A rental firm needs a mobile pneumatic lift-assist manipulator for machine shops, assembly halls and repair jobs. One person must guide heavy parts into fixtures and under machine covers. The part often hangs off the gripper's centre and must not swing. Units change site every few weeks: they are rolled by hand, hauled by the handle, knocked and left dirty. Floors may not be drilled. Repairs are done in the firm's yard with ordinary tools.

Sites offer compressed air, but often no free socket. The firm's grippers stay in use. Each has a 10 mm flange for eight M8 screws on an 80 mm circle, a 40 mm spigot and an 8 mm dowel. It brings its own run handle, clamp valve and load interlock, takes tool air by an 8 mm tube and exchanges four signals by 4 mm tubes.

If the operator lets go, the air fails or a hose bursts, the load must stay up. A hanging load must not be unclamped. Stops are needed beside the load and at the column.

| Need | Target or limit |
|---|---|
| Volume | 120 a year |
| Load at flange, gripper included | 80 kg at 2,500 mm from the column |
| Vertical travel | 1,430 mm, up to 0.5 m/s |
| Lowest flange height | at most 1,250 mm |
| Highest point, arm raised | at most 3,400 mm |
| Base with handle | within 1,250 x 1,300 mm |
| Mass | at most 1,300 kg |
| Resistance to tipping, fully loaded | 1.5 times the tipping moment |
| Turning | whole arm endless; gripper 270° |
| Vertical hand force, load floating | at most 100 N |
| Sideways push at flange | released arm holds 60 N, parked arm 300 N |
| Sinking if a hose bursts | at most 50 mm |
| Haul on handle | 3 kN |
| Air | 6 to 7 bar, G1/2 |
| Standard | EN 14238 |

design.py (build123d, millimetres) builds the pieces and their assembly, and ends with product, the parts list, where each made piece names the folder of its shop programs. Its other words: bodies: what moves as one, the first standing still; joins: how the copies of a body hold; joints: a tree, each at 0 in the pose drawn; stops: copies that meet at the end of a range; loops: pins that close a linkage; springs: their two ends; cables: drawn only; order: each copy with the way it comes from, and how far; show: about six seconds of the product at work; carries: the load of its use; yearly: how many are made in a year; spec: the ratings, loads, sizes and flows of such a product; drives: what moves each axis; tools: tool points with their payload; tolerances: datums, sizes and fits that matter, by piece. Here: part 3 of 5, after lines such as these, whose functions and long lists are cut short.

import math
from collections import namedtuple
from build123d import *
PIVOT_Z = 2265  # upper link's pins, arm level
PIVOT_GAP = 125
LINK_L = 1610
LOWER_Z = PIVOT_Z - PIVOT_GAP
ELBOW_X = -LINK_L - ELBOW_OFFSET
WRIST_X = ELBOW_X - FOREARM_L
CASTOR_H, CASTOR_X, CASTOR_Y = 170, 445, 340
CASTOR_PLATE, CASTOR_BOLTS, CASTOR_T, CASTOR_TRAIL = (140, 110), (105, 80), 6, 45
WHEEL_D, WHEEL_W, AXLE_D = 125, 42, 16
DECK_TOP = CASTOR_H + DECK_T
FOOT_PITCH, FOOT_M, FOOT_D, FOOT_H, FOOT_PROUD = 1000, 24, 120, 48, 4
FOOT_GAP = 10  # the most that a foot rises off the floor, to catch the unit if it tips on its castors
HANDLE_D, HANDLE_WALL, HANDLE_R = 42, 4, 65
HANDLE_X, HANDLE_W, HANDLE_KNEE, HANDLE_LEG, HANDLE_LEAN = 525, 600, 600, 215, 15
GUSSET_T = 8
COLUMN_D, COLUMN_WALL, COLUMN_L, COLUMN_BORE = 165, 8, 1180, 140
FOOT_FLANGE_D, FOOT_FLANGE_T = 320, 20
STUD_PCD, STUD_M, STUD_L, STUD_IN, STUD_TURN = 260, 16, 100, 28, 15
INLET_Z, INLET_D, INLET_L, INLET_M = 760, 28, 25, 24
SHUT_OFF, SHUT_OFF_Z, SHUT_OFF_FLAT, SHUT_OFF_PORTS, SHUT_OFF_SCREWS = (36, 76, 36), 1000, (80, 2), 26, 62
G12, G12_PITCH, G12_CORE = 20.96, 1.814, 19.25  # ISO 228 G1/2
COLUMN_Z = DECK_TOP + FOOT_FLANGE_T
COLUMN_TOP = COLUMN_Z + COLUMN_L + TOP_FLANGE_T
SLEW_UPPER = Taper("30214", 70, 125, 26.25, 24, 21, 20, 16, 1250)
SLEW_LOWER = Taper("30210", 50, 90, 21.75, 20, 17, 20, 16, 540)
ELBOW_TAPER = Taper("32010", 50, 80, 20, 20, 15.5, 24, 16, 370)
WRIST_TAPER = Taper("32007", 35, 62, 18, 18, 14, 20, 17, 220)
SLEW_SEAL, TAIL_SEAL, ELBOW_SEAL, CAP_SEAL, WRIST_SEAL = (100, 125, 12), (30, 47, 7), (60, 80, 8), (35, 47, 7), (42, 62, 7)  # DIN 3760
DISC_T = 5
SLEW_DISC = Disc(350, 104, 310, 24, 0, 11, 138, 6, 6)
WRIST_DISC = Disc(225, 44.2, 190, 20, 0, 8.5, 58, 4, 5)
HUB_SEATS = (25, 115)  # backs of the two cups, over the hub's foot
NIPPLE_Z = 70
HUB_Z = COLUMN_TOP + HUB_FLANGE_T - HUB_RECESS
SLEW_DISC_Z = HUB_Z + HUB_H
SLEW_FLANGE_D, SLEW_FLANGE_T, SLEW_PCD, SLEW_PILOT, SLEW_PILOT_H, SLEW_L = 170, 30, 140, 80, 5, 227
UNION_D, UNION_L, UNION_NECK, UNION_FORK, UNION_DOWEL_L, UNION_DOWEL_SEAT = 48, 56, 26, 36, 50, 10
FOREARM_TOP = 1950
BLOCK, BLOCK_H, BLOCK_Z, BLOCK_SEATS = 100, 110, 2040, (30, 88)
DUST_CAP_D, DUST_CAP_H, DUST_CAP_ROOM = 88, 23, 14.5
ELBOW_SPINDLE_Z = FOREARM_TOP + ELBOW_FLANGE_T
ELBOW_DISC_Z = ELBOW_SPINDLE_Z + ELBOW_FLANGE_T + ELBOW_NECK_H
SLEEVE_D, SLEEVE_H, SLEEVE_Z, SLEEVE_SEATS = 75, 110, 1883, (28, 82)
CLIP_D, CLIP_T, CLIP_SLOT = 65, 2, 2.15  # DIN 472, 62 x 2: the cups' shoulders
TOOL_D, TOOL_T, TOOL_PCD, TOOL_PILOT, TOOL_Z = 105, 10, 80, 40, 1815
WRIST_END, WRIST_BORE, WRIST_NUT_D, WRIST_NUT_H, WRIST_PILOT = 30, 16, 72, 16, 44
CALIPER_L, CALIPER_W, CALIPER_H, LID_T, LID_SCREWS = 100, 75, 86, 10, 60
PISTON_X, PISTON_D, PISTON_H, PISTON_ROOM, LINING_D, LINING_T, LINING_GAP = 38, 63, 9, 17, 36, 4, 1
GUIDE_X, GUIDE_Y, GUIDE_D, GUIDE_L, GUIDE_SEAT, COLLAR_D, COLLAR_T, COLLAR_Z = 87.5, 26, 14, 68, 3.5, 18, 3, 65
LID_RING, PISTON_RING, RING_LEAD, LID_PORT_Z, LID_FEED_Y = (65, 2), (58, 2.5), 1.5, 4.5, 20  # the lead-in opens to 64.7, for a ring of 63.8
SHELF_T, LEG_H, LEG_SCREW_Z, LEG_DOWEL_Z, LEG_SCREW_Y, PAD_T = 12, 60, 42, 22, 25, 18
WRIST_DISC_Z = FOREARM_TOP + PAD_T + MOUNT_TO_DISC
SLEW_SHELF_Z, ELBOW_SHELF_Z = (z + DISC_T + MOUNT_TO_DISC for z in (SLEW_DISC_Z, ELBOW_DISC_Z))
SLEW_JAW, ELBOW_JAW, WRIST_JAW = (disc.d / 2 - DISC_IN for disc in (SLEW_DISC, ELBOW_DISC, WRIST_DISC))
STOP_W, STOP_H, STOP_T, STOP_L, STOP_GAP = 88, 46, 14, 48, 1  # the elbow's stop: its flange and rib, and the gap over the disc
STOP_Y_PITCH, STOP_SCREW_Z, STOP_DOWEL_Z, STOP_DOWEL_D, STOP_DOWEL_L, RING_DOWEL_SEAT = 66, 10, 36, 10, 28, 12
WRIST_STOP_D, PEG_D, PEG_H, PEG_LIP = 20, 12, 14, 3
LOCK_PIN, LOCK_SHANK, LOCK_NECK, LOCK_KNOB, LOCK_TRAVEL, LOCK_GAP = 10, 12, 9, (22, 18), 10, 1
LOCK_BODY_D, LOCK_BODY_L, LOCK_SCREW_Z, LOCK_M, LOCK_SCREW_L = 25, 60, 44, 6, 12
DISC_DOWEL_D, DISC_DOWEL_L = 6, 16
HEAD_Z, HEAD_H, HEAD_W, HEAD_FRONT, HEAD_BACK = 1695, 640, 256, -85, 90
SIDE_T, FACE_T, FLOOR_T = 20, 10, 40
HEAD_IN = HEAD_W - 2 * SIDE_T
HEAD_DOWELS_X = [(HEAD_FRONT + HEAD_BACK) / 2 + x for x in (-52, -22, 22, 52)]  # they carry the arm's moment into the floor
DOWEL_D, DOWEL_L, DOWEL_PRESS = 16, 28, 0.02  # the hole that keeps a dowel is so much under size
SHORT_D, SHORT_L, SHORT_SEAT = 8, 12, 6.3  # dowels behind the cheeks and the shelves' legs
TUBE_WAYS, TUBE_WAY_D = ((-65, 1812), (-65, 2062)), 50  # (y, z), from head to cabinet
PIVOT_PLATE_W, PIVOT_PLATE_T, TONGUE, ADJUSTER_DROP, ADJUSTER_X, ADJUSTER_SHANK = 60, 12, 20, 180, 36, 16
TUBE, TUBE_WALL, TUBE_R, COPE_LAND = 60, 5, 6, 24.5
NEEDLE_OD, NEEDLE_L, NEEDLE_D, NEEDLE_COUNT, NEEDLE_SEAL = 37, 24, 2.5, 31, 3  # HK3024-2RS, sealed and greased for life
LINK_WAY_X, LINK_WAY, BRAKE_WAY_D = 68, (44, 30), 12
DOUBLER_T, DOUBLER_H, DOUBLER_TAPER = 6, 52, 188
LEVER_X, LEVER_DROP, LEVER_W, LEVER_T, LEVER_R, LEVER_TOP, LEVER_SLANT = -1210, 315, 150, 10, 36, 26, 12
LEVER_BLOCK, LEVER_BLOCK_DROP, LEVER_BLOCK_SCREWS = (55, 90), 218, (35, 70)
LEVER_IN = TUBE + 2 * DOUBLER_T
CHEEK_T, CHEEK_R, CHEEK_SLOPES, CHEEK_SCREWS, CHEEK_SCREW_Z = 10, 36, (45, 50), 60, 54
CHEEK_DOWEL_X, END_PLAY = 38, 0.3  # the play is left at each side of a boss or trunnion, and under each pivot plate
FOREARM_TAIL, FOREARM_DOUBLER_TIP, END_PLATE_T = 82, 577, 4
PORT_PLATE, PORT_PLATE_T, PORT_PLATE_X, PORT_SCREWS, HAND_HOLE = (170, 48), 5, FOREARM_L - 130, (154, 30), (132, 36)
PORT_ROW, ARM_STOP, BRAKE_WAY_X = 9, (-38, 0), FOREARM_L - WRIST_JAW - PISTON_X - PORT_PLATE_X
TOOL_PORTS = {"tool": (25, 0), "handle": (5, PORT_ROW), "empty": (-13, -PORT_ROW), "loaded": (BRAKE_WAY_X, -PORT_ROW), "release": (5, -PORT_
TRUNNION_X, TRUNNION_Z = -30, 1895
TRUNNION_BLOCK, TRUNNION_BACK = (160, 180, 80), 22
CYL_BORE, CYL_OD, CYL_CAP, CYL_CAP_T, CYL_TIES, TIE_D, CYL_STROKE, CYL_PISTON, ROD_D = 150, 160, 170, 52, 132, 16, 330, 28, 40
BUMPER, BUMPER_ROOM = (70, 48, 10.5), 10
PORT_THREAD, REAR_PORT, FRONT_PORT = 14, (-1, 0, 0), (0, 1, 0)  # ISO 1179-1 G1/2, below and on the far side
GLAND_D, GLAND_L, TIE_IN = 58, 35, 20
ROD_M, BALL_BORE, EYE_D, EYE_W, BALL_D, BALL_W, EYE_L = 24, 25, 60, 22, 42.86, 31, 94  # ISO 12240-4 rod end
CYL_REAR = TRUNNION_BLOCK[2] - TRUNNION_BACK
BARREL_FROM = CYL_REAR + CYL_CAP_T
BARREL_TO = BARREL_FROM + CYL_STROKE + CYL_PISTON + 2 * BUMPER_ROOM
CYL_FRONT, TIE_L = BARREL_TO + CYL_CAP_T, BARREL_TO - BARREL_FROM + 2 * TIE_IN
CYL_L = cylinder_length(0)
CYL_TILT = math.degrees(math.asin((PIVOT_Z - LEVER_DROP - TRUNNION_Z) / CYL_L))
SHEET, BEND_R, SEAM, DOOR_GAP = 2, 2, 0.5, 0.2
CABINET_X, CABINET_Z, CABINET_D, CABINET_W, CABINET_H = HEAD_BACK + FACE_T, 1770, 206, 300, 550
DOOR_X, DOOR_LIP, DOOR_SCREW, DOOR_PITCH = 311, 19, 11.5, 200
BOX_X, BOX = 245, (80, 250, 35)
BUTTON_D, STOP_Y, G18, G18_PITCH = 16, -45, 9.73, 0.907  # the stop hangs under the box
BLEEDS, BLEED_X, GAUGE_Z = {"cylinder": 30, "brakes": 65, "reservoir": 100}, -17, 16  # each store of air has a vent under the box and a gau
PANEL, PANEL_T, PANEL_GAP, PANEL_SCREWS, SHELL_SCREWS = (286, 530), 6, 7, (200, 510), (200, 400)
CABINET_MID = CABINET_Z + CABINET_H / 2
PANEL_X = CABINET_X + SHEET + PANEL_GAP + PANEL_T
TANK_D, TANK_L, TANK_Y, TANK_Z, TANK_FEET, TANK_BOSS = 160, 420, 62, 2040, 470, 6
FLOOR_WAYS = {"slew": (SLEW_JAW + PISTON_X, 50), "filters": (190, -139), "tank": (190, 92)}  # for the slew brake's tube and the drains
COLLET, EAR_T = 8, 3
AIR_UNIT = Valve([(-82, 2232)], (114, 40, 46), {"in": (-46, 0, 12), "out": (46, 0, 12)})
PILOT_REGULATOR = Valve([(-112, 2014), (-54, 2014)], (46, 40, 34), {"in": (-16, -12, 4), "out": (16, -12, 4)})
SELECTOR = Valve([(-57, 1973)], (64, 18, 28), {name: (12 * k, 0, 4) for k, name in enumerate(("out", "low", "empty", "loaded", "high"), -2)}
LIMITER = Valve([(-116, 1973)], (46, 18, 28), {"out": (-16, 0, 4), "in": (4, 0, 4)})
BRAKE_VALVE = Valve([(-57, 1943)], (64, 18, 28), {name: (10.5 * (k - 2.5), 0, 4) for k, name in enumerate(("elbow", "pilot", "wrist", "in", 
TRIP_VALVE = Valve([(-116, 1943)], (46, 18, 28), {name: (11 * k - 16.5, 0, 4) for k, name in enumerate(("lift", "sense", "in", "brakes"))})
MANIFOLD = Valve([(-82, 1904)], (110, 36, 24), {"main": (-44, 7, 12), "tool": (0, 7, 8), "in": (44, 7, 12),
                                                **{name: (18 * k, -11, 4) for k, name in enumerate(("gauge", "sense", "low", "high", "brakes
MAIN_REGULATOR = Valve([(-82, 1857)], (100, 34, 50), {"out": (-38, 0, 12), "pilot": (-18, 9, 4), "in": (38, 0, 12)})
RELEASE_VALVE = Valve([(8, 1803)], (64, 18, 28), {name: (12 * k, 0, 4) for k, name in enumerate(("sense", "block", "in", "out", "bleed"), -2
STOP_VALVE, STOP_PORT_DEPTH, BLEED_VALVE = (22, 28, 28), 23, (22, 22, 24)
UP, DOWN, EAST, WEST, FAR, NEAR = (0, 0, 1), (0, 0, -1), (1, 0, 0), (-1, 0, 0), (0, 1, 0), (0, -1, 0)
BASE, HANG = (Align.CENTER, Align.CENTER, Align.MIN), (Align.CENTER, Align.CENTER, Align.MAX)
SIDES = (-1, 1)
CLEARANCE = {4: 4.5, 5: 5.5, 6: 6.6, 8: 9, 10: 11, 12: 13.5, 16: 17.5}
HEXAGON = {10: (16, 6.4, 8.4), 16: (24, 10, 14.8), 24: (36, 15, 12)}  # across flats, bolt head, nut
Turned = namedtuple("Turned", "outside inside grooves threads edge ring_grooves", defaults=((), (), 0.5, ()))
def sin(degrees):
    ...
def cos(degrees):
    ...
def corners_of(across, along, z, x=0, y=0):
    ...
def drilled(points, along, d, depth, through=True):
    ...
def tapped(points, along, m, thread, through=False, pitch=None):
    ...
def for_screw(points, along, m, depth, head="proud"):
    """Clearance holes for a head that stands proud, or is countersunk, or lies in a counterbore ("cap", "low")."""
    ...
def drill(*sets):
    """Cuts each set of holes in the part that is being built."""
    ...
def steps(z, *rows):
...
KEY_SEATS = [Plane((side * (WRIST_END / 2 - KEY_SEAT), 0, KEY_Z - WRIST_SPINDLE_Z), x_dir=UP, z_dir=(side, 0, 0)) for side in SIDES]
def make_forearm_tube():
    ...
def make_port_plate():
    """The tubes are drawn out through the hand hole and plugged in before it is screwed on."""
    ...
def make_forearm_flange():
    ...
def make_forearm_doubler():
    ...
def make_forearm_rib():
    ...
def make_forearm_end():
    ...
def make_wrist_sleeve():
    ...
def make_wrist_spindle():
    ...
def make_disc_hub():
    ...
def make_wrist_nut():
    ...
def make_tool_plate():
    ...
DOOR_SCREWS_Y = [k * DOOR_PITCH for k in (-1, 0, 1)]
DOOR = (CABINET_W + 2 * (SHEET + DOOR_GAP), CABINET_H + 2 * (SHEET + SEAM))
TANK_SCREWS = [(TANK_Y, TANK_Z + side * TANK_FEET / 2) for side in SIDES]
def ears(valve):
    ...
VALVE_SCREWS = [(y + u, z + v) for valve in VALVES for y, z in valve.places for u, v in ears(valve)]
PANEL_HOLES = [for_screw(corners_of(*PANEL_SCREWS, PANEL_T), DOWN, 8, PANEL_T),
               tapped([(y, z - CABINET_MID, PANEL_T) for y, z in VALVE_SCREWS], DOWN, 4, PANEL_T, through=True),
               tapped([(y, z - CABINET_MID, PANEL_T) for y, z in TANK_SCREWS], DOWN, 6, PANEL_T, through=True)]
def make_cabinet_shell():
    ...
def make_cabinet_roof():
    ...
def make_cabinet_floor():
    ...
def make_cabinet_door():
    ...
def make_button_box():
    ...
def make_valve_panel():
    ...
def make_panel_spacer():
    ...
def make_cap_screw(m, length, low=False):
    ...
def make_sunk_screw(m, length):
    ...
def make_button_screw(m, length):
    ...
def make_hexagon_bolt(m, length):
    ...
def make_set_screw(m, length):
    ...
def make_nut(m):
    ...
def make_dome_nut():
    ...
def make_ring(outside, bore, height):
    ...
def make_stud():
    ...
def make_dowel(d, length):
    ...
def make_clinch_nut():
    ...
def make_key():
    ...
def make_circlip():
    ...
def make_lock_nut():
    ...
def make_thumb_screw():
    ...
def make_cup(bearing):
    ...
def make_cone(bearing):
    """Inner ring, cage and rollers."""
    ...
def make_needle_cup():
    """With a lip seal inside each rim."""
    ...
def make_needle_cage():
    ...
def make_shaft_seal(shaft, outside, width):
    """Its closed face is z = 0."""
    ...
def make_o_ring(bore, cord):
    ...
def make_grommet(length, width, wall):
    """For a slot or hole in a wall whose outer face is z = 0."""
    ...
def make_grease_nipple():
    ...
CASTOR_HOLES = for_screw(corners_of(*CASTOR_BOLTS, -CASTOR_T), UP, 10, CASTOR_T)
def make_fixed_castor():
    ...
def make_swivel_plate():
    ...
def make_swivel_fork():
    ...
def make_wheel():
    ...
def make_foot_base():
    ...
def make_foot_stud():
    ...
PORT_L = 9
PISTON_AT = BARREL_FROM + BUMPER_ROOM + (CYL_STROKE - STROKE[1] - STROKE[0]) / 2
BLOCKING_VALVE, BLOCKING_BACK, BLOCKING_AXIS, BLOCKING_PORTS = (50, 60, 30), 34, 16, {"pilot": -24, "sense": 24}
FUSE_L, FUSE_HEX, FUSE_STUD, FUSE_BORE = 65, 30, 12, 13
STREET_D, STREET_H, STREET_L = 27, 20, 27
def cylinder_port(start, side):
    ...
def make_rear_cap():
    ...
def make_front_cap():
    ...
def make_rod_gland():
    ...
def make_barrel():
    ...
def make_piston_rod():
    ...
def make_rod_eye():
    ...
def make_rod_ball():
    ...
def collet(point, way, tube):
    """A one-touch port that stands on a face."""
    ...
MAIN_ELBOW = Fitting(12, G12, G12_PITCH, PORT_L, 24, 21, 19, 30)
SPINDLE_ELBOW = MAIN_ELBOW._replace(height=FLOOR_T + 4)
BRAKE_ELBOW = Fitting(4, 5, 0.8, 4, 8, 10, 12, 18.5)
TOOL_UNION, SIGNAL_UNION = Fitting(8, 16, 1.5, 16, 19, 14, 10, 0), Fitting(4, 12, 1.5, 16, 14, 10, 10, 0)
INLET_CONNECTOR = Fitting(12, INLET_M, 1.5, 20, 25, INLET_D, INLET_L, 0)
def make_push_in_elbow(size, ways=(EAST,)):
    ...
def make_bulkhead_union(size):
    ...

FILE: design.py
def make_inlet_connector():
    """Its tube is drawn out through the wall and plugged in before it is screwed home."""
    size = INLET_CONNECTOR
    with BuildPart() as connector:
        Cylinder(size.body / 2, size.height, align=BASE)
        with Locations(*[(side * (size.across + size.body) / 2, 0, 0) for side in SIDES]):
            Box(size.body, size.body, 10, align=BASE, mode=Mode.SUBTRACT)  # spanner flats
        Cylinder(size.m / 2, size.thread, align=HANG)
        Hole(size.tube / 2 + 0.1)
        drill(tapped([(0, 0, size.height)], DOWN, G12, 14, pitch=G12_PITCH))
    return connector.part


UNION_ROTOR = Turned(steps(-36, (26, -14), (34, -8), (26, UNION_NECK), (G12, UNION_NECK + 11)), steps(-36, (0, UNION_NECK + 11)))


def make_union_housing():
    """It hangs on its rotor's bearing, and its fork floats on the dowel."""
    with BuildPart() as housing:
        Cylinder(UNION_D / 2, UNION_L, align=HANG)
        Box(UNION_FORK + 10, 22, 8, align=(Align.MIN, Align.CENTER, Align.MAX))
        with BuildSketch(Plane((UNION_FORK + 6, 0, 0))):
            SlotCenterToCenter(16, SHORT_D + 0.5)
        extrude(amount=-8, mode=Mode.SUBTRACT)
        Cylinder(13.05, 36.1, align=HANG, mode=Mode.SUBTRACT)
        with Locations((0, 0, -11)):
            Cylinder(17.05, 6.1, mode=Mode.SUBTRACT)
        Hole(5)
        collet((0, 0, -UNION_L), DOWN, 12)
    return housing.part


def make_union_rotor():
    with BuildPart() as rotor:
        turn(UNION_ROTOR)
        hexagon(27, 10, 2)  # a spanner reaches it under the heads of the hub's screws
        Hole(5)
    return rotor.part


def make_air_fuse():
    """In line: a stud below and a port on top."""
    with BuildPart() as fuse:
        Cylinder(G12 / 2, FUSE_STUD, align=HANG)
        Cylinder(FUSE_HEX / 2 - 0.5, FUSE_L, align=BASE)
        hexagon(FUSE_HEX, -20, FUSE_L)
        Hole(FUSE_BORE / 2)
        drill(tapped([(0, 0, FUSE_L)], DOWN, G12, PORT_THREAD, pitch=G12_PITCH))
    return fuse.part


def make_street_elbow():
    """Its port looks toward -x."""
    with BuildPart() as elbow:
        Cylinder(G12 / 2, FUSE_STUD, align=HANG)
        hexagon(STREET_D, 5)
        Cylinder(STREET_D / 2 - 2, STREET_H, align=BASE)
        with Locations(Plane((-STREET_L, 0, STREET_H), z_dir=EAST)):
            Cylinder(STREET_D / 2, STREET_L + STREET_D / 2, align=BASE)
        drill(tapped([(-STREET_L, 0, STREET_H)], EAST, G12, PORT_THREAD, pitch=G12_PITCH)._replace(depth=STREET_L + 8), drilled([(0, 0, -FUSE_STUD)], UP, FUSE_BORE, FUSE_STUD + STREET_H))
    return elbow.part


def make_breather():
    with BuildPart() as plug:
        hexagon(24, 4)
        Cylinder(G12 / 2, PORT_L, align=HANG)
    return plug.part


def make_blocking_valve():
    """A banjo on the cylinder's rear port; it stands on z = 0, with its inlet and both tubes toward -x."""
    with BuildPart() as valve:
        with Locations((-BLOCKING_BACK, 0, 0)):
            Box(*BLOCKING_VALVE, align=(Align.MIN, Align.CENTER, Align.MIN))
        fillet(valve.edges().filter_by(Axis.Y).group_by(Axis.Z)[-1].sort_by(Axis.X)[-1], 8)
        Cylinder(G12 / 2, PORT_L, align=HANG)
        for y in BLOCKING_PORTS.values():
            collet((-BLOCKING_BACK, y, BLOCKING_AXIS), WEST, 4)
        drill(tapped([(-BLOCKING_BACK, 0, BLOCKING_AXIS)], EAST, G12, PORT_THREAD, pitch=G12_PITCH)._replace(depth=BLOCKING_BACK + 8), drilled([(0, 0, -PORT_L)], UP, FUSE_BORE, PORT_L + BLOCKING_AXIS))
    return valve.part


def valve_body(valve):
    across, up, deep = valve.size
    Box(across, up, deep, align=BASE)
    for u, v in ears(valve):
        with Locations((u, v, 0)):
            Box(10, 10, EAR_T, align=BASE)
            Cylinder(CLEARANCE[4] / 2, EAR_T, align=BASE, mode=Mode.SUBTRACT)
    for u, v, tube in valve.ports.values():
        collet((u, v, deep), UP, tube)


BOWLS, BOWL_AXIS, BOWL_L = (-12, 30), 26, 60

def make_air_unit():
    """Filter regulator with gauge, and mist separator; the room under their bowls is kept free for changing the elements."""
    _, up, deep = AIR_UNIT.size
    with BuildPart() as unit:
        valve_body(AIR_UNIT)
        with Locations(*[Plane((u, -up / 2, BOWL_AXIS), z_dir=NEAR) for u in BOWLS]):
            Cylinder(17, BOWL_L, align=BASE)
        for u in BOWLS:
            collet((u, -up / 2 - BOWL_L, BOWL_AXIS), NEAR, 4)  # automatic drain
        with Locations(Plane((-6, up / 2, BOWL_AXIS), z_dir=FAR)):
            Cylinder(14, 36, align=BASE)  # pressure knob
        with Locations((-6, 0, deep)):
            Cylinder(16, 14, align=BASE)  # gauge
    return unit.part


def make_pilot_regulator():
    with BuildPart() as regulator:
        valve_body(PILOT_REGULATOR)
        with Locations((0, 6, PILOT_REGULATOR.size[2])):
            Cylinder(12, 30, align=BASE)  # knob, with the gauge in its end
    return regulator.part


def make_main_regulator():
    with BuildPart() as regulator:
        valve_body(MAIN_REGULATOR)
        with Locations((8, 0, MAIN_REGULATOR.size[2])):
            Cylinder(15, 14, align=BASE)  # gauge
        with Locations(Plane((MAIN_REGULATOR.size[0] / 2, 0, 25), z_dir=EAST)):
            Cylinder(8, 12, align=BASE)  # exhaust silencer
    return regulator.part


def make_valve(valve):
    with BuildPart() as body:
        valve_body(valve)
    return body.part


TANK_AXIS, TANK_DRAIN, DRAIN_L = TANK_D / 2 + 4, 30, 12


def make_reservoir():
    """Upright along y, on a foot rail that lies on z = 0; the outlet boss is on top, inlet and drain are below."""
    half = TANK_L / 2
    with BuildPart() as tank:
        with Locations(Plane((0, 0, TANK_AXIS), z_dir=FAR)):
            Cylinder(TANK_D / 2, TANK_L)
        fillet(tank.edges().filter_by(GeomType.CIRCLE), 36)
        Box(30, TANK_FEET + 20, EAR_T, align=BASE)
        Box(20, TANK_L - 100, 8, align=BASE)
        with Locations(Plane((0, 0, TANK_AXIS), z_dir=FAR)):
            Cylinder(15, TANK_L + 2 * TANK_BOSS)
            Cylinder(TANK_D / 2 - 3, TANK_L - 70, mode=Mode.SUBTRACT)
        with Locations(Plane((TANK_DRAIN, -half, TANK_AXIS), z_dir=NEAR)):
            Cylinder(8, DRAIN_L, align=BASE)  # automatic drain
        collet((TANK_DRAIN, -half - DRAIN_L, TANK_AXIS), NEAR, 4)
        for side in SIDES:
            drill(tapped([(0, side * (half + TANK_BOSS), TANK_AXIS)], (0, -side, 0), G12, 14, pitch=G12_PITCH)._replace(depth=45))
        drill(for_screw([(0, side * TANK_FEET / 2, EAR_T) for side in SIDES], DOWN, 6, EAR_T))
    return tank.part


SHUT_OFF_HOLES = for_screw([(0, side * SHUT_OFF_SCREWS / 2, SHUT_OFF[2]) for side in SIDES], DOWN, 6, SHUT_OFF[2])


def make_shut_off_valve():
    """It stands on z = 0, with its inlet (-y) and outlet (+y) in that face."""
    wide, _, deep = SHUT_OFF
    with BuildPart() as valve:
        Box(*SHUT_OFF, align=BASE)
        for side in SIDES:
            collet((0, side * SHUT_OFF_PORTS / 2, 0), DOWN, 12)
        with Locations(Plane((-wide / 2, 0, deep / 2), z_dir=WEST)):
            Cylinder(9, 24, align=BASE)  # exhaust silencer
        with Locations((0, 0, deep)):
            Cylinder(wide / 2 - 1, 6, align=BASE)
            Box(8, wide - 4, 22, align=BASE)
        drill(drilled([(4, 0, deep + 14)], WEST, 7, 8), SHUT_OFF_HOLES)  # the first takes a padlock
    return valve.part


def make_bleed_valve():
    """Behind the wall, which is at z = 0; the air comes in at its back, and runs through to the gauge at +x."""
    with BuildPart() as valve:
        Box(*BLEED_VALVE, align=HANG)
        drill(drilled([(0, 0, 0)], DOWN, BUTTON_D, 12))
        collet((0, 0, -BLEED_VALVE[2]), DOWN, 4)
        collet((BLEED_VALVE[0] / 2, 0, SHEET - GAUGE_Z), EAST, 4)
    return valve.part


def make_dump_knob():
    with BuildPart() as knob:
        Cylinder(10, 4, align=BASE)
        Box(18, 5, 14, align=BASE)
        Cylinder(BUTTON_D / 2, 12, align=HANG)
    return knob.part


def make_bleed_button():
    with BuildPart() as button:
        Cylinder(10, 4, align=BASE)
        Cylinder(7, 7, align=BASE)
        Cylinder(BUTTON_D / 2, 12, align=HANG)
    return button.part


def make_stop_button():
    with BuildPart() as button:
        Cylinder(10, 4, align=BASE)
        with Locations((0, 0, 4)):
            Cylinder(14, 12, align=BASE)
        fillet(button.edges().sort_by(Axis.Z)[-1], 5)
        Cylinder(BUTTON_D / 2, 12, align=HANG)
    return button.part


def make_stop_valve():
    """Behind the wall, which is at z = 0; the air comes in at +x and leaves at -x."""
    with BuildPart() as valve:
        Box(*STOP_VALVE, align=HANG)
        drill(drilled([(0, 0, 0)], DOWN, BUTTON_D, 12))
        for side in SIDES:
            collet((side * STOP_VALVE[0] / 2, PORT_ROW, -STOP_PORT_DEPTH), (side, 0, 0), 4)
    return valve.part


GAUGE_STEM, SOCKET_L = 9, 12


def make_gauge():
    with BuildPart() as gauge:
        Cylinder(13, 12, align=BASE)
        fillet(gauge.edges().sort_by(Axis.Z)[-1], 1.5)
        Cylinder(G18 / 2, GAUGE_STEM, align=HANG)
    return gauge.part


def make_gauge_socket():
    """Behind the wall, which is at z = 0."""
    with BuildPart() as socket:
        hexagon(14, -SOCKET_L)
        drill(drilled([(0, 0, 0)], DOWN, G18, GAUGE_STEM))
        collet((0, 0, -SOCKET_L), DOWN, 4)
    return socket.part


# ================================================================ where everything stands
def at(x, y, z, axis=UP, across=None):
    return Plane((x, y, z), x_dir=across, z_dir=axis).location


def seats(place, holes, lift=0):
    """Where the screws of those holes bear, on a piece at that place."""
    sunk = (holes.recess[1] if holes.recess else 0) - lift
    return [place * at(*(Vector(point) + Vector(holes.along) * sunk), -Vector(holes.along)) for point in holes.points]


def pair(x, y, z):
    """On the near and on the far side, each looking outward."""
    return [at(x, side * y, z, (0, side, 0), EAST) for side in SIDES]


def upright(x, y, z, thickness):
    """Two plates drawn in side view, whose inner faces are y from the middle: the near one, then the far one."""
    return [at(x, -y, z, NEAR, EAST), at(x, y + thickness, z, NEAR, EAST)]


def radial(x, radius, z, angle, way=1):
    """A gusset that stands out from an upright axis at x; way is -1 where it hangs."""
    return Pos(x, 0, z) * Rot(0, 0, angle) * at(radius, way * GUSSET_T / 2, 0, (0, -way, 0), EAST)


DECK_AT, FOOT_FLANGE_AT = Pos(0, 0, CASTOR_H), Pos(0, 0, DECK_TOP)
CASTORS_AT = [Pos(x, y, CASTOR_H) for x, y, _ in CASTORS]
AXLES = [(x - CASTOR_TRAIL * (x > 0), y, WHEEL_D / 2) for x, y, _ in CASTORS]
HUB_FLANGE_AT, HUB_AT, HEAD_AT, UNION_AT = Pos(0, 0, COLUMN_TOP), Pos(0, 0, HUB_Z), Pos(0, 0, HEAD_Z), Pos(0, 0, HEAD_Z - SLEW_L - UNION_NECK)
SIDES_AT = upright(0, HEAD_IN / 2, HEAD_Z, SIDE_T)
FRONT_AT, BACK_AT = at(HEAD_FRONT, 0, HEAD_Z, WEST, NEAR), at(HEAD_BACK, 0, HEAD_Z, EAST, FAR)
PIVOTS = [(x, z) for x in (0, -LINK_L) for z in (PIVOT_Z, LOWER_Z)]
NEEDLES_AT = [place for x, z in PIVOTS for place in pair(x, (ELBOW_SEAT if x else HEAD_SEAT) - NEEDLE_L / 2 - 0.5, z)]
ROD_PIN_Z, ADJUSTER_Z = PIVOT_Z - LEVER_DROP, PIVOT_Z - ADJUSTER_DROP
PIN_CAPS_AT = [*[place for _, z in PIVOTS[:2] for place in pair(0, HEAD_W / 2 + END_PLAY + PIVOT_PLATE_T, z)], *pair(LEVER_X, LEVER_IN / 2 + LEVER_T, ROD_PIN_Z),
               *[at(end * ADJUSTER_X, side * HEAD_IN / 2, ADJUSTER_Z, (0, -side, 0)) for side in SIDES for end in SIDES]]
ELBOW_CAPS_AT = [place for x, z in PIVOTS[2:] for place in pair(x, BLOCK / 2 + CHEEK_T, z)]
ADJUSTERS = [(end, side * (HEAD_W + TONGUE) / 2) for side in SIDES for end in SIDES]
LEVERS_AT, CHEEKS_AT = upright(LEVER_X, LEVER_IN / 2, PIVOT_Z, LEVER_T), upright(-LINK_L, BLOCK / 2, PIVOT_Z, CHEEK_T)
CHEEK_BAR_AT = at(-LINK_L, 0, PIVOT_Z - PIVOT_GAP / 2, FAR)
CYL_AXIS, CYL_UP = (-cos(CYL_TILT), 0, sin(CYL_TILT)), (sin(CYL_TILT), 0, cos(CYL_TILT))
CYL_AT = at(TRUNNION_X, 0, TRUNNION_Z, CYL_AXIS, CYL_UP)
NOSE_AT = CYL_AT * Pos(0, 0, CYL_FRONT)
BLOCKING_AT, STREET_AT = (CYL_AT * at(*cylinder_port(start, side), side, UP) for start, side in ((CYL_REAR, REAR_PORT), (BARREL_TO, FRONT_PORT)))
LIFT_FUSE_AT, VENT_FUSE_AT = BLOCKING_AT * at(-BLOCKING_BACK, 0, BLOCKING_AXIS, WEST, DOWN), STREET_AT * at(-STREET_L, 0, STREET_H, WEST, FAR)
LIFT_ELBOW_AT = LIFT_FUSE_AT * Pos(0, 0, FUSE_L)
TRUNNION_CAPS_AT = pair(TRUNNION_X, HEAD_W / 2, TRUNNION_Z)
FOREARM_AT, ELBOW_SPINDLE_AT, WRIST_SPINDLE_AT = Pos(ELBOW_X, 0, FOREARM_Z), Pos(ELBOW_X, 0, ELBOW_SPINDLE_Z), Pos(WRIST_X, 0, WRIST_SPINDLE_Z)
ELBOW_RACES = [at(ELBOW_X, 0, BLOCK_Z + z, way) for z, way in zip(BLOCK_SEATS, (DOWN, UP))]
WRIST_RACES = [at(WRIST_X, 0, SLEEVE_Z + z, way) for z, way in zip(SLEEVE_SEATS, (DOWN, UP))]
SLEW_RACES = [at(0, 0, HUB_Z + z, way) for z, way in zip(HUB_SEATS, (DOWN, UP))]
DISCS_AT = [Pos(0, 0, SLEW_DISC_Z), Pos(ELBOW_X, 0, ELBOW_DISC_Z), Pos(WRIST_X, 0, WRIST_DISC_Z)]
STOP_RING_AT = DISCS_AT[1] * Pos(0, 0, DISC_T)
WRIST_STOP_AT = DISCS_AT[2] * at(-WRIST_DISC.ring / 2, 0, 0, DOWN)
BRACKETS_AT = [Pos(0, HEAD_W / 2, SLEW_LOCK_Z), Pos(ELBOW_X, BLOCK / 2 + CHEEK_T, ELBOW_LOCK_Z)]
LOCKS_AT = [place * Pos(*lock.pin, LOCK_GAP - lock.over_disc) for place, lock in zip(BRACKETS_AT, (SLEW_LOCK, ELBOW_LOCK))]
CALIPERS_AT = [at(SLEW_JAW, 0, SLEW_SHELF_Z, DOWN, EAST), at(ELBOW_X - ELBOW_JAW, 0, ELBOW_SHELF_Z, DOWN, WEST), at(WRIST_X + WRIST_JAW, 0, FOREARM_TOP + PAD_T, UP, EAST)]
JAWS_AT = [place * jaw for place in CALIPERS_AT for jaw in (Pos(0, 0, 0), at(0, 0, CALIPER_H, DOWN, EAST))]  # of each caliper, the one on its mount comes first
GUIDES_AT = [place * Pos(point) for place in CALIPERS_AT for point in guides(COLLAR_Z - GUIDE_L)]
PORTS = [(place * Pos(PISTON_X, 0, LID_PORT_Z)).position for place in JAWS_AT]
BRAKE_TEES_AT = [at(port.X, CALIPER_W / 2, port.Z, FAR, way) for port, way in zip(PORTS[::2], (UP, WEST, EAST))]
BRAKE_ELBOWS_AT = [at(port.X, CALIPER_W / 2, port.Z, FAR, place.x_axis.direction) for port, place in zip(PORTS[1::2], CALIPERS_AT)]
LEGS_AT = [at(CABINET_X, 0, SLEW_SHELF_Z, EAST, FAR), at(ELBOW_X - BLOCK / 2, 0, ELBOW_SHELF_Z, WEST, NEAR)]
PAD_AT = Pos(WRIST_X + WRIST_JAW, 0, FOREARM_TOP)
SHELL_AT, PANEL_AT = at(CABINET_X, 0, CABINET_MID, EAST, FAR), at(PANEL_X - PANEL_T, 0, CABINET_MID, EAST, FAR)
BOX_AT, PORT_PLATE_AT = Pos(BOX_X, 0, CABINET_Z - BOX[2]), FOREARM_AT * at(-PORT_PLATE_X, TUBE / 2, 0, FAR, WEST)
STOP_VALVES_AT = [BOX_AT * at(0, STOP_Y, SHEET, DOWN, FAR), PORT_PLATE_AT * Pos(*ARM_STOP)]
BLEEDS_AT = {name: BOX_AT * at(BLEED_X, y, SHEET, DOWN, EAST) for name, y in BLEEDS.items()}
SOCKETS_AT = {name: BOX_AT * at(BOX[0] / 2 - SHEET, y, GAUGE_Z, EAST, FAR) for name, y in BLEEDS.items()}
INLET_AT, BLOCK_AT = at(-COLUMN_D / 2, 0, INLET_Z, WEST, UP), Pos(ELBOW_X, 0, BLOCK_Z)
SPINDLE_ELBOW_AT, TANK_ELBOW_AT = at(0, 0, HEAD_Z + SLEW_PILOT_H, UP, (1, -1, 0)), at(PANEL_X + TANK_AXIS, TANK_Y, TANK_Z + TANK_L / 2 + TANK_BOSS, UP, (3, -4, 0))
SHUT_OFF_AT = Pos(0, 0, COLUMN_Z) * SHUT_OFF_SEAT.location
CHECK_VALVE_AT = at(PANEL_X + TANK_AXIS, TANK_Y, TANK_Z - TANK_L / 2 - TANK_BOSS, DOWN, (3, -1, 0))
UNIONS_AT = {name: PORT_PLATE_AT * Pos(*place, PORT_PLATE_T) for name, place in TOOL_PORTS.items()}


def on_panel(y, z, out=0):
    return at(PANEL_X + out, y, z, EAST, FAR)


if __name__ == "__main__":
    cap = {size: make_cap_screw(*size) for size in [(4, 8), (5, 20), (6, 10), (6, 12), (6, 16), (6, 45), (8, 16), (8, 25), (8, 40), (8, 80), (10, 20), (10, 25), (10, 30), (10, 50), (12, 25), (12, 50), (12, 100)]}
    low = {size: make_cap_screw(*size, low=True) for size in [(6, 16), (8, 16)]}
    sunk = {size: make_sunk_screw(*size) for size in [(5, 16), (5, 20), (6, 16), (6, 30), (12, 30)]}

    def copies(piece, places):
        return [piece.moved(place) for place in places]

    assembly = Compound(children=[
        DECK_AT * make_deck(),  # Deck-1
        Pos(HANDLE_X, 0, DECK_TOP) * make_handle(),  # Handle-1
        *copies(make_handle_gusset(), [Pos(0, side * HANDLE_W / 2, 0) * radial(HANDLE_X, HANDLE_D / 2, DECK_TOP, 180) for side in SIDES]),  # Handle gusset
        *copies(make_fixed_castor(), CASTORS_AT[:2]),  # Fixed castor
        *copies(make_wheel(), [at(*axle, FAR) for axle in AXLES[:2]]),  # Fixed wheel
        *copies(make_swivel_plate(), CASTORS_AT[2:]),  # Swivel plate
        *copies(make_swivel_fork(), CASTORS_AT[2:]),  # Swivel fork
        *copies(make_wheel(), [at(*axle, FAR) for axle in AXLES[2:]]),  # Swivel wheel
        *copies(cap[10, 25], [seat for place in CASTORS_AT for seat in seats(place, CASTOR_HOLES)]),  # Castor screw
        *copies(make_foot_base(), map(Pos, FEET)),  # Foot base
        *copies(make_foot_stud(), map(Pos, FEET)),  # Foot stud
        *copies(make_nut(FOOT_M), [Pos(x, y, CASTOR_H - FOOT_GAP - n * HEXAGON[FOOT_M][2]) for x, y, _ in FEET for n in (1, 2)]),  # Foot nut

        FOOT_FLANGE_AT * make_foot_flange(),  # Foot flange-1
        Pos(0, 0, COLUMN_Z) * make_column_tube(),  # Column tube-1
        Pos(0, 0, COLUMN_Z + COLUMN_L) * make_top_flange(),  # Top flange-1
        *copies(make_foot_gusset(), [radial(0, COLUMN_D / 2, COLUMN_Z, 30 + 60 * k) for k in range(6)]),  # Foot gusset
        *copies(make_top_gusset(), [radial(0, COLUMN_D / 2, COLUMN_Z + COLUMN_L, 30 + 60 * k, -1) for k in range(6)]),  # Top gusset
        INLET_AT * make_inlet_connector(),  # Inlet connector-1
        SHUT_OFF_AT * make_shut_off_valve(),  # Shut-off valve-1
        *copies(cap[6, 45], seats(SHUT_OFF_AT, SHUT_OFF_HOLES)),  # Shut-off screw
        *copies(make_stud(), seats(FOOT_FLANGE_AT, STUD_HOLES, STUD_L - STUD_IN - FOOT_FLANGE_T)),  # Stud
        *copies(make_ring(30, 17, 3), seats(FOOT_FLANGE_AT, STUD_HOLES)),  # Stud washer
        *copies(make_nut(STUD_M), seats(FOOT_FLANGE_AT, STUD_HOLES, 3)),  # Stud nut
        *copies(make_dome_nut(), seats(FOOT_FLANGE_AT, STUD_HOLES, STUD_L - STUD_IN - FOOT_FLANGE_T - 18)),  # Dome nut
        *copies(make_set_screw(12, 25), seats(FOOT_FLANGE_AT, JACK_HOLES, 25 - FOOT_FLANGE_T)),  # Jack screw

        HUB_FLANGE_AT * make_hub_flange(),  # Hub flange-1
        HUB_AT * make_slew_hub(),  # Slew hub-1
        HEAD_AT * make_slew_spindle(),  # Slew spindle-1
        *copies(cap[10, 30], seats(HUB_FLANGE_AT, HUB_FLANGE_HOLES[0])),  # Flange screw
        *copies(cap[10, 50], seats(HUB_FLANGE_AT, HUB_FLANGE_HOLES[1])),  # Hub screw
        SLEW_RACES[0] * make_cup(SLEW_LOWER),  # Lower slew cup-1
        SLEW_RACES[0] * make_cone(SLEW_LOWER),  # Lower slew cone-1
        SLEW_RACES[1] * make_cup(SLEW_UPPER),  # Upper slew cup-1
        SLEW_RACES[1] * make_cone(SLEW_UPPER),  # Upper slew cone-1
        at(0, 0, SLEW_DISC_Z, DOWN) * make_shaft_seal(*SLEW_SEAL),  # Slew seal-1
        Pos(0, 0, COLUMN_TOP + TAIL_SEAL_Z) * make_shaft_seal(*TAIL_SEAL),  # Tail seal-1
        *copies(make_lock_nut(), [at(0, 0, HEAD_Z + LOWER_CONE, DOWN), ELBOW_SPINDLE_AT * Pos(0, 0, ELBOW_CONES[1])]),  # Lock nut
        at(0, NIPPLE_R, HUB_Z + NIPPLE_Z, FAR) * make_grease_nipple(),  # Grease nipple-1
        UNION_AT * make_union_housing(),  # Union housing-1
        UNION_AT * make_union_rotor(),  # Union rotor-1
        seats(HUB_FLANGE_AT, HUB_FLANGE_HOLES[2], -UNION_DOWEL_SEAT)[0] * make_dowel(SHORT_D, UNION_DOWEL_L),  # Union dowel-1
        SPINDLE_ELBOW_AT * make_push_in_elbow(SPINDLE_ELBOW),  # Spindle elbow-1
        DISCS_AT[0] * make_slew_disc(),  # Slew disc-1
        *copies(sunk[6, 16], seats(DISCS_AT[0], disc_holes(SLEW_DISC)[0])),  # Disc screw
        *copies(make_dowel(DISC_DOWEL_D, DISC_DOWEL_L), seats(HUB_AT, HUB_HOLES[3], DISC_T - DISC_DOWEL_L)),  # Disc dowel

        HEAD_AT * make_head_floor(),  # Head floor-1
        *copies(cap[12, 50], seats(HEAD_AT, FLOOR_HOLES[0])),  # Floor screw
        *copies(make_dowel(DOWEL_D, DOWEL_L), [at(x, side * (HEAD_IN - DOWEL_L) / 2, HEAD_Z + FLOOR_T / 2, (0, side, 0)) for side in SIDES for x in HEAD_DOWELS_X]),  # Dowel
        SIDES_AT[0] * make_near_head_side(),  # Near head side-1
        SIDES_AT[1] * make_far_head_side(),  # Far head side-1
        Pos(0, 0, HEAD_Z + HEAD_H - SIDE_T) * make_head_roof(),  # Head roof-1
        *copies(cap[8, 25], [seat for row in (0, 1) for place, hand in zip(SIDES_AT, SIDES) for seat in seats(place, side_holes(hand)[row])]),  # Side screw
        FRONT_AT * make_head_front(),  # Head front-1
        BACK_AT * make_head_back(),  # Head back-1
        *copies(make_grommet(TUBE_WAY_D, TUBE_WAY_D, FACE_T), [at(HEAD_BACK, *way, WEST) for way in TUBE_WAYS]),  # Head grommet
        *copies(cap[6, 12], seats(FRONT_AT, FRONT_HOLES[0]) + seats(BACK_AT, BACK_HOLES[0])),  # Face screw
        *copies(make_pivot_plate(), [at(0, side * (HEAD_W / 2 + END_PLAY), PIVOT_Z, (0, side, 0), (-side, 0, 0)) for side in SIDES]),  # Pivot plate
        *copies(make_adjuster_block(), [at(end * ADJUSTER_X, side * HEAD_W / 2, ADJUSTER_Z, (0, side, 0), EAST) for side in SIDES for end in SIDES]),  # Adjuster block
        *copies(make_hexagon_bolt(10, 70), [at(end * (TONGUE / 2 + 70), y, ADJUSTER_Z, (end, 0, 0), UP) for end, y in ADJUSTERS]),  # Adjuster screw
        *copies(make_nut(10), [at(end * (ADJUSTER_X + TONGUE / 2), y, ADJUSTER_Z, (end, 0, 0), UP) for end, y in ADJUSTERS]),  # Adjuster nut

        Pos(0, 0, PIVOT_Z) * make_upper_link_tube(),  # Upper link tube-1
        Pos(0, 0, LOWER_Z) * make_lower_link_tube(),  # Lower link tube-1
        *copies(make_grommet(*LINK_WAY, TUBE_WALL), [at(x, 0, LOWER_Z + side * TUBE / 2, (0, 0, side), EAST) for x, side in LINK_WAYS]),  # Link grommet
        *copies(make_head_boss(), [at(x, 0, z, FAR) for x, z in PIVOTS[:2]]),  # Head boss
        *copies(make_elbow_boss(), [at(x, 0, z, FAR) for x, z in PIVOTS[2:]]),  # Elbow boss
        *copies(make_link_doubler(), upright(0, TUBE / 2, PIVOT_Z, DOUBLER_T)),  # Link doubler
        *copies(make_lever_doubler(), upright(LEVER_X, TUBE / 2, PIVOT_Z, DOUBLER_T)),  # Lever doubler
        LEVERS_AT[0] * make_near_lever(),  # Near lever-1
        LEVERS_AT[1] * make_far_lever(),  # Far lever-1
        at(LEVER_X, 0, PIVOT_Z - LEVER_BLOCK_DROP, NEAR, EAST) * make_lever_block(),  # Lever block-1
        *copies(low[8, 16], [seat for place, hand in zip(LEVERS_AT, SIDES) for seat in seats(place, lever_holes(hand)[0])]),  # Lever screw
        *copies(low[8, 16], [seat for place, hand in zip(LEVERS_AT, SIDES) for seat in seats(place, lever_holes(hand)[1])]),  # Lever block screw
        *copies(make_needle_cup(), NEEDLES_AT),  # Needle cup
        *copies(make_needle_cage(), NEEDLES_AT),  # Needle cage
        *copies(make_thrust_washer(), [place for x, z in PIVOTS for place in pair(x, ELBOW_SEAT if x else HEAD_SEAT, z)]),  # Thrust washer
        *copies(make_head_pin(), [at(x, 0, z, FAR) for x, z in PIVOTS[:2]]),  # Head pin
        *copies(make_elbow_pin(), [at(x, 0, z, FAR) for x, z in PIVOTS[2:]]),  # Elbow pin
        *copies(make_pin_cap(), PIN_CAPS_AT),  # Pin cap
        *copies(low[6, 16], [seat for place in PIN_CAPS_AT for seat in seats(place, PIN_CAP_HOLES[0])]),  # Pin screw
        *copies(make_elbow_pin_cap(), ELBOW_CAPS_AT),  # Elbow pin cap
        *copies(cap[10, 20], [seat for place in ELBOW_CAPS_AT for seat in seats(place, ELBOW_CAP_HOLES[0])]),  # Elbow pin screw

        CYL_AT * make_trunnion_block(),  # Trunnion block-1
        *copies(cap[12, 100], seats(CYL_AT, TRUNNION_BLOCK_HOLES[0])),  # Cylinder screw
        *copies(make_trunnion_cap(), TRUNNION_CAPS_AT),  # Trunnion cap
        *copies(make_trunnion_bush(), pair(TRUNNION_X, TRUNNION_BLOCK[1] / 2, TRUNNION_Z)),  # Trunnion bush
        *copies(cap[6, 16], [seat for place in TRUNNION_CAPS_AT for seat in seats(place, TRUNNION_CAP_HOLES[0])]),  # Trunnion screw
        CYL_AT * make_rear_cap(),  # Cylinder rear cap-1
        CYL_AT * make_barrel(),  # Cylinder barrel-1

        *copies(make_ring(TIE_D, 0, TIE_L), [CYL_AT * Pos(point) for point in corners_of(CYL_TIES, CYL_TIES, BARREL_FROM - TIE_IN)]),  # Tie rod
        CYL_AT * make_front_cap(),  # Cylinder front cap-1
        CYL_AT * make_rod_gland(),  # Rod gland-1
        CYL_AT * make_piston_rod(),  # Piston rod-1
        *copies(make_ring(*BUMPER), [CYL_AT * at(0, 0, PISTON_AT, DOWN), CYL_AT * Pos(0, 0, PISTON_AT + CYL_PISTON)]),  # Piston bumper
        NOSE_AT * make_nose_plate(),  # Nose plate-1
        *copies(sunk[12, 30], seats(NOSE_AT, NOSE_HOLES[0])),  # Nose screw
        BLOCKING_AT * make_blocking_valve(),  # Blocking valve-1
        LIFT_FUSE_AT * make_air_fuse(),  # Lift fuse-1
        STREET_AT * make_street_elbow(),  # Street elbow-1
        VENT_FUSE_AT * make_air_fuse(),  # Vent fuse-1
        VENT_FUSE_AT * Pos(0, 0, FUSE_L) * make_breather(),  # Breather-1
        CYL_AT * at(0, 0, CYL_L - EYE_L, DOWN) * make_nut(ROD_M),  # Rod nut-1
        CYL_AT * Pos(0, 0, CYL_L) * make_rod_eye(),  # Rod eye-1
        CYL_AT * Pos(0, 0, CYL_L) * make_rod_ball(),  # Rod ball-1
        at(LEVER_X, 0, ROD_PIN_Z, FAR) * make_rod_pin(),  # Rod pin-1
        *copies(make_rod_spacer(), pair(LEVER_X, BALL_W / 2, ROD_PIN_Z)),  # Rod spacer

        CHEEKS_AT[0] * make_near_cheek(),  # Near cheek-1
        CHEEKS_AT[1] * make_far_cheek(),  # Far cheek-1
        CHEEK_BAR_AT * make_cheek_bar(),  # Cheek bar-1
        CHEEK_BAR_AT * make_cheek_roller(),  # Cheek roller-1
        *copies(low[8, 16], [seat for row in (0, 1) for place, hand in zip(CHEEKS_AT, SIDES) for seat in seats(place, cheek_holes(hand)[row])]),  # Cheek screw
        BLOCK_AT * make_elbow_block(),  # Elbow block-1
        *copies(make_dowel(SHORT_D, SHORT_L), [*[seat for holes in BLOCK_DOWELS for seat in seats(BLOCK_AT, holes, -SHORT_SEAT)], *seats(BACK_AT, BACK_HOLES[3], -SHORT_SEAT)]),  # Short dowel
        *copies(make_cup(ELBOW_TAPER), ELBOW_RACES),  # Elbow cup
        *copies(make_cone(ELBOW_TAPER), ELBOW_RACES),  # Elbow cone
        BLOCK_AT * make_shaft_seal(*ELBOW_SEAL),  # Elbow seal-1
        BLOCK_AT * Pos(0, 0, BLOCK_H) * make_dust_cap(),  # Dust cap-1
        BLOCK_AT * at(0, 0, BLOCK_H + DUST_CAP_H, DOWN) * make_shaft_seal(*CAP_SEAL),  # Cap seal-1
        ELBOW_SPINDLE_AT * make_elbow_spindle(),  # Elbow spindle-1
        *copies(cap[10, 25], seats(ELBOW_SPINDLE_AT, ELBOW_SPINDLE_HOLES[0])),  # Forearm screw
        DISCS_AT[1] * make_elbow_disc(),  # Elbow disc-1
        STOP_RING_AT * make_stop_ring(),  # Stop ring-1
        *copies(sunk[6, 30], seats(STOP_RING_AT, STOP_RING_HOLES[0])),  # Ring screw
        *copies(make_dowel(STOP_DOWEL_D, STOP_DOWEL_L), seats(ELBOW_SPINDLE_AT, ELBOW_SPINDLE_HOLES[2], -RING_DOWEL_SEAT) + seats(BLOCK_AT, BLOCK_STOP_HOLES[1], STOP_T - STOP_DOWEL_L)),  # Stop dowel
        BLOCK_AT * make_elbow_stop(),  # Elbow stop-1
        *copies(cap[10, 25], seats(BLOCK_AT, ELBOW_STOP_HOLES[0])),  # Elbow stop screw
        BLOCK_AT * Pos(0, 0, -STOP_DROP) * make_elbow_buffer(),  # Elbow buffer-1
        WRIST_STOP_AT * make_wrist_stop(),  # Wrist stop-1
        WRIST_STOP_AT * make_ring(WRIST_STOP_D, PEG_D, PEG_H),  # Wrist buffer-1
        WRIST_STOP_AT * at(0, 0, -DISC_T, DOWN) * make_button_screw(8, 16),  # Stop screw-1
        BRACKETS_AT[0] * make_slew_lock_bracket(),  # Slew lock bracket-1
        BRACKETS_AT[1] * make_elbow_lock_bracket(),  # Elbow lock bracket-1
        *copies(cap[12, 25], seats(BRACKETS_AT[0], lock_holes(SLEW_LOCK)[0])),  # Slew bracket screw
        *copies(cap[8, 16], seats(BRACKETS_AT[1], lock_holes(ELBOW_LOCK)[0])),  # Bracket screw
        *copies(make_lock_body(), LOCKS_AT),  # Plunger body
        *copies(make_lock_pin(), LOCKS_AT),  # Plunger pin
        *copies(make_thumb_screw(), [place * at(0, LOCK_NECK / 2 + LOCK_SCREW_L, LOCK_SCREW_Z, FAR) for place in LOCKS_AT]),  # Plunger screw

        FOREARM_AT * make_forearm_tube(),  # Forearm tube-1
        Pos(ELBOW_X, 0, FOREARM_TOP) * make_forearm_flange(),  # Forearm flange-1
        *copies(make_forearm_doubler(), upright(ELBOW_X, TUBE / 2, FOREARM_Z, DOUBLER_T)),  # Forearm doubler
        *copies(make_forearm_rib(), [radial(ELBOW_X, LEVER_IN / 2, FOREARM_TOP, side * 90, -1) for side in SIDES]),  # Forearm rib
        FOREARM_AT * at(FOREARM_TAIL, 0, 0, EAST, FAR) * make_forearm_end(),  # Forearm end-1
        PORT_PLATE_AT * make_port_plate(),  # Port plate-1
        *copies(make_button_screw(5, 10), seats(PORT_PLATE_AT, PORT_PLATE_HOLES[0])),  # Port screw
        seats(PORT_PLATE_AT, PORT_PLATE_HOLES[-1])[0] * make_grommet(BRAKE_WAY_D, BRAKE_WAY_D, PORT_PLATE_T),  # Forearm grommet-1
        Pos(ELBOW_X, 0, FOREARM_TOP) * make_grommet(ELBOW_WAY_D, ELBOW_WAY_D, TUBE_WALL),  # Elbow grommet-1
        UNIONS_AT["tool"] * make_bulkhead_union(TOOL_UNION),  # Tool air port-1
        *copies(make_bulkhead_union(SIGNAL_UNION), [UNIONS_AT[name] for name in ("handle", "empty", "loaded", "release")]),  # Signal port
        Pos(WRIST_X, 0, SLEEVE_Z) * make_wrist_sleeve(),  # Wrist sleeve-1
        *copies(make_circlip(), [place * Pos(0, 0, -CLIP_T) for place in WRIST_RACES]),  # Circlip
        *copies(make_cup(WRIST_TAPER), WRIST_RACES),  # Wrist cup
        *copies(make_cone(WRIST_TAPER), WRIST_RACES),  # Wrist cone
        *copies(make_shaft_seal(*WRIST_SEAL), [Pos(WRIST_X, 0, SLEEVE_Z), at(WRIST_X, 0, SLEEVE_Z + SLEEVE_H, DOWN)]),  # Wrist seal
        WRIST_SPINDLE_AT * make_wrist_spindle(),  # Wrist spindle-1
        *copies(make_key(), [WRIST_SPINDLE_AT * seat.location for seat in KEY_SEATS]),  # Key
        Pos(WRIST_X, 0, DISC_HUB_Z) * make_disc_hub(),  # Disc hub-1
        DISCS_AT[2] * make_wrist_disc(),  # Wrist disc-1
        *copies(sunk[5, 16], seats(DISCS_AT[2], disc_holes(WRIST_DISC)[0])),  # Wrist disc screw
        Pos(WRIST_X, 0, WRIST_NUT_Z) * make_wrist_nut(),  # Wrist nut-1
        at(WRIST_X, WRIST_END / 2 + 20, WRIST_NUT_Z + WRIST_NUT_H / 2, FAR) * make_set_screw(6, 20),  # Nut screw-1
        Pos(WRIST_X, 0, TOOL_Z) * make_tool_plate(),  # Tool plate-1
        *copies(cap[8, 40], seats(WRIST_SPINDLE_AT, WRIST_SPINDLE_HOLES[0])),  # Tool screw

        *copies(make_shelf_leg(), LEGS_AT),  # Shelf leg
        *copies(low[8, 16], [seat for place in LEGS_AT for seat in seats(place, LEG_HOLES[0])]),  # Leg screw
        Pos(CABINET_X + SHELF_T, 0, SLEW_SHELF_Z) * make_slew_shelf(),  # Slew shelf-1
        at(ELBOW_X - BLOCK / 2 - SHELF_T, 0, ELBOW_SHELF_Z, UP, WEST) * make_elbow_shelf(),  # Elbow shelf-1
        PAD_AT * make_caliper_pad(),  # Caliper pad-1
        *copies(cap[5, 20], seats(PAD_AT, PAD_HOLES[0])),  # Pad screw
        *copies(make_caliper_body(), CALIPERS_AT),  # Caliper body
        *copies(make_caliper_lid(), JAWS_AT),  # Caliper lid
        *copies(sunk[5, 20], [seat for place in JAWS_AT for seat in seats(place, LID_HOLES[0])]),  # Lid screw
        *copies(make_o_ring(*LID_RING), [place * Pos(PISTON_X, 0, LID_T - LID_GROOVE[2] / 2) for place in JAWS_AT]),  # Lid ring
        *copies(make_brake_piston(), [place * Pos(PISTON_X, 0, LID_T) for place in JAWS_AT]),  # Brake piston
        *copies(make_o_ring(*PISTON_RING), [place * Pos(PISTON_X, 0, LID_T + PISTON_H / 2) for place in JAWS_AT]),  # Piston ring
        *copies(make_ring(46, 38, PISTON_ROOM - PISTON_H), [place * Pos(PISTON_X, 0, LID_T + PISTON_H) for place in JAWS_AT]),  # Return spring
        *copies(make_ring(LINING_D - 0.2, 0, LINING_T), [place * Pos(PISTON_X, 0, LID_T + PISTON_L) for place in JAWS_AT]),  # Piston lining
        *copies(make_guide_sleeve(), GUIDES_AT),  # Guide sleeve
        *copies(cap[8, 80], [place * Pos(0, 0, GUIDE_L + COLLAR_T) for place in GUIDES_AT]),  # Guide screw
        *copies(make_push_in_elbow(BRAKE_ELBOW, (EAST, FAR)), BRAKE_TEES_AT),  # Brake tee
        *copies(make_push_in_elbow(BRAKE_ELBOW), BRAKE_ELBOWS_AT),  # Brake elbow
        *copies(make_set_screw(BRAKE_ELBOW.m, BRAKE_ELBOW.thread), [at(port.X, -CALIPER_W / 2, port.Z, NEAR) for port in PORTS]),  # Port plug

        SHELL_AT * make_cabinet_shell(),  # Cabinet shell-1
        Pos(CABINET_X + SHEET, 0, CABINET_Z + CABINET_H - SHEET) * make_cabinet_roof(),  # Cabinet roof-1
        Pos(CABINET_X + SHEET, 0, CABINET_Z) * make_cabinet_floor(),  # Cabinet floor-1
        *copies(make_button_screw(6, 10), [SHELL_AT * Pos(point) for point in corners_of(*SHELL_SCREWS, SHEET)]),  # Shell screw
        *copies(make_grommet(BRAKE_WAY_D, BRAKE_WAY_D, SHEET), [at(*way, CABINET_Z, DOWN) for way in FLOOR_WAYS.values()]),  # Cabinet grommet
        BOX_AT * make_button_box(),  # Button box-1
        at(DOOR_X, 0, CABINET_MID, WEST, NEAR) * make_cabinet_door(),  # Cabinet door-1
        *copies(make_clinch_nut(), [at(DOOR_X - DOOR_SCREW, side * (CABINET_W / 2 - SHEET), CABINET_MID + y, (0, -side, 0)) for side in SIDES for y in DOOR_SCREWS_Y]),  # Clinch nut
        *copies(make_button_screw(4, 8), [at(DOOR_X - DOOR_SCREW, side * DOOR[0] / 2, CABINET_MID + y, (0, side, 0)) for side in SIDES for y in DOOR_SCREWS_Y]),  # Door screw
        PANEL_AT * make_valve_panel(),  # Valve panel-1
        *copies(make_grommet(TUBE_WAY_D, TUBE_WAY_D, PANEL_T), [on_panel(*way) for way in TUBE_WAYS]),  # Panel grommet
        *copies(make_panel_spacer(), seats(PANEL_AT, PANEL_HOLES[0], -PANEL_T - PANEL_GAP)),  # Panel spacer
        *copies(cap[8, 25], seats(PANEL_AT, PANEL_HOLES[0])),  # Panel screw
        on_panel(*AIR_UNIT.places[0]) * make_air_unit(),  # Air unit-1
        *copies(make_pilot_regulator(), [on_panel(*place) for place in PILOT_REGULATOR.places]),  # Pilot regulator
        on_panel(*SELECTOR.places[0]) * make_valve(SELECTOR),  # Selector valve-1
        on_panel(*LIMITER.places[0]) * make_valve(LIMITER),  # Pressure limiter-1
        on_panel(*BRAKE_VALVE.places[0]) * make_valve(BRAKE_VALVE),  # Brake valve-1
        on_panel(*TRIP_VALVE.places[0]) * make_valve(TRIP_VALVE),  # Trip valve-1
        on_panel(*RELEASE_VALVE.places[0]) * make_valve(RELEASE_VALVE),  # Release valve-1
        on_panel(*MANIFOLD.places[0]) * make_valve(MANIFOLD),  # Manifold-1
        on_panel(*MAIN_REGULATOR.places[0]) * make_main_regulator(),  # Main regulator-1
        *copies(cap[4, 8], [on_panel(y, z, EAR_T) for y, z in VALVE_SCREWS]),  # Valve screw
        on_panel(TANK_Y, TANK_Z) * make_reservoir(),  # Reservoir-1
        *copies(cap[6, 10], [on_panel(y, z, EAR_T) for y, z in TANK_SCREWS]),  # Reservoir screw
        *copies(make_push_in_elbow(MAIN_ELBOW), [TANK_ELBOW_AT, LIFT_ELBOW_AT]),  # Main elbow
        CHECK_VALVE_AT * make_push_in_elbow(MAIN_ELBOW),  # Check valve-1
        SOCKETS_AT["cylinder"] * Pos(0, 0, SHEET) * make_gauge(),  # Cylinder gauge-1
        SOCKETS_AT["brakes"] * Pos(0, 0, SHEET) * make_gauge(),  # Brake gauge-1
        SOCKETS_AT["reservoir"] * Pos(0, 0, SHEET) * make_gauge(),  # Reservoir gauge-1
        *copies(make_gauge_socket(), SOCKETS_AT.values()),  # Gauge socket
        *copies(make_bleed_valve(), BLEEDS_AT.values()),  # Bleed valve
        BLEEDS_AT["cylinder"] * Pos(0, 0, SHEET) * make_bleed_button(),  # Bleed button-1
        *copies(make_dump_knob(), [BLEEDS_AT[name] * Pos(0, 0, SHEET) for name in ("brakes", "reservoir")]),  # Dump knob
        *copies(make_stop_button(), [place * Pos(0, 0, wall) for place, wall in zip(STOP_VALVES_AT, (SHEET, PORT_PLATE_T))]),  # Stop button
        *copies(make_stop_valve(), STOP_VALVES_AT),  # Stop valve
    ])


# ================================================================ the product
def each(name, last, first=1):
    return [f"{name}-{k}" for k in range(first, last + 1)]


def one(*names):
    return [f"{name}-1" for name in names]


def some(name, *numbers):
    return [f"{name}-{k}" for k in numbers]


YELLOW, DARK, ZINC, BLACK, BRIGHT, ANODISED = "#f6d030 paint", "#262626 paint", "zinc steel", "blackened steel", "bright steel", "anodised aluminium"
S235, S355, C45, DC01, ALUMINIUM = "mild steel S235", "structural steel S355", "steel C45", "steel DC01", "aluminium 6061-T6"
MADE = {
    (S235, YELLOW): ["Deck", "Handle", "Handle gusset", "Foot flange", "Column tube", "Top flange", "Foot gusset", "Top gusset",
                     "Head roof", "Head front", "Head back", "Lever block", "Cheek bar", "Dust cap", "Forearm end", "Port plate", "Slew lock bracket", "Elbow lock bracket", "Plunger body"],
    (S355, YELLOW): ["Hub flange", "Head floor", "Near head side", "Far head side", "Shelf leg", "Slew shelf", "Elbow shelf",
                     "Upper link tube", "Lower link tube", "Head boss", "Elbow boss", "Link doubler", "Lever doubler", "Near lever", "Far lever", "Near cheek", "Far cheek",
                     "Elbow block", "Forearm tube", "Forearm flange", "Forearm doubler", "Forearm rib", "Wrist sleeve", "Tool plate"],
    (C45, YELLOW): ["Slew spindle", "Elbow spindle", "Wrist spindle"],
    (DC01, YELLOW): ["Cabinet shell", "Cabinet roof", "Cabinet floor", "Button box", "Cabinet door"],
    (C45, ZINC): ["Slew hub", "Trunnion cap", "Adjuster block", "Pin cap", "Elbow pin cap", "Rod spacer", "Disc hub", "Wrist nut", "Elbow stop", "Wrist stop"],
    (S355, ZINC): ["Pivot plate", "Caliper pad", "Stop ring"],
    (S235, ZINC): ["Valve panel", "Panel spacer"],
    (C45, "ground steel"): ["Head pin", "Elbow pin"],
    ("alloy steel 42CrMo4", BRIGHT): ["Rod pin", "Guide sleeve", "Plunger pin"],
    ("stainless steel 430", "stainless steel"): ["Slew disc", "Elbow disc", "Wrist disc"],
    ("phosphor bronze", "bronze"): ["Thrust washer"],
    ("acetal (POM)", "black plastic"): ["Cheek roller"],
    ("TPU", "#c8b878 plastic"): ["Elbow buffer"],
    (ALUMINIUM, ANODISED): ["Caliper body", "Caliper lid", "Brake piston", "Nose plate"],
    (ALUMINIUM, DARK): ["Trunnion block"],
}
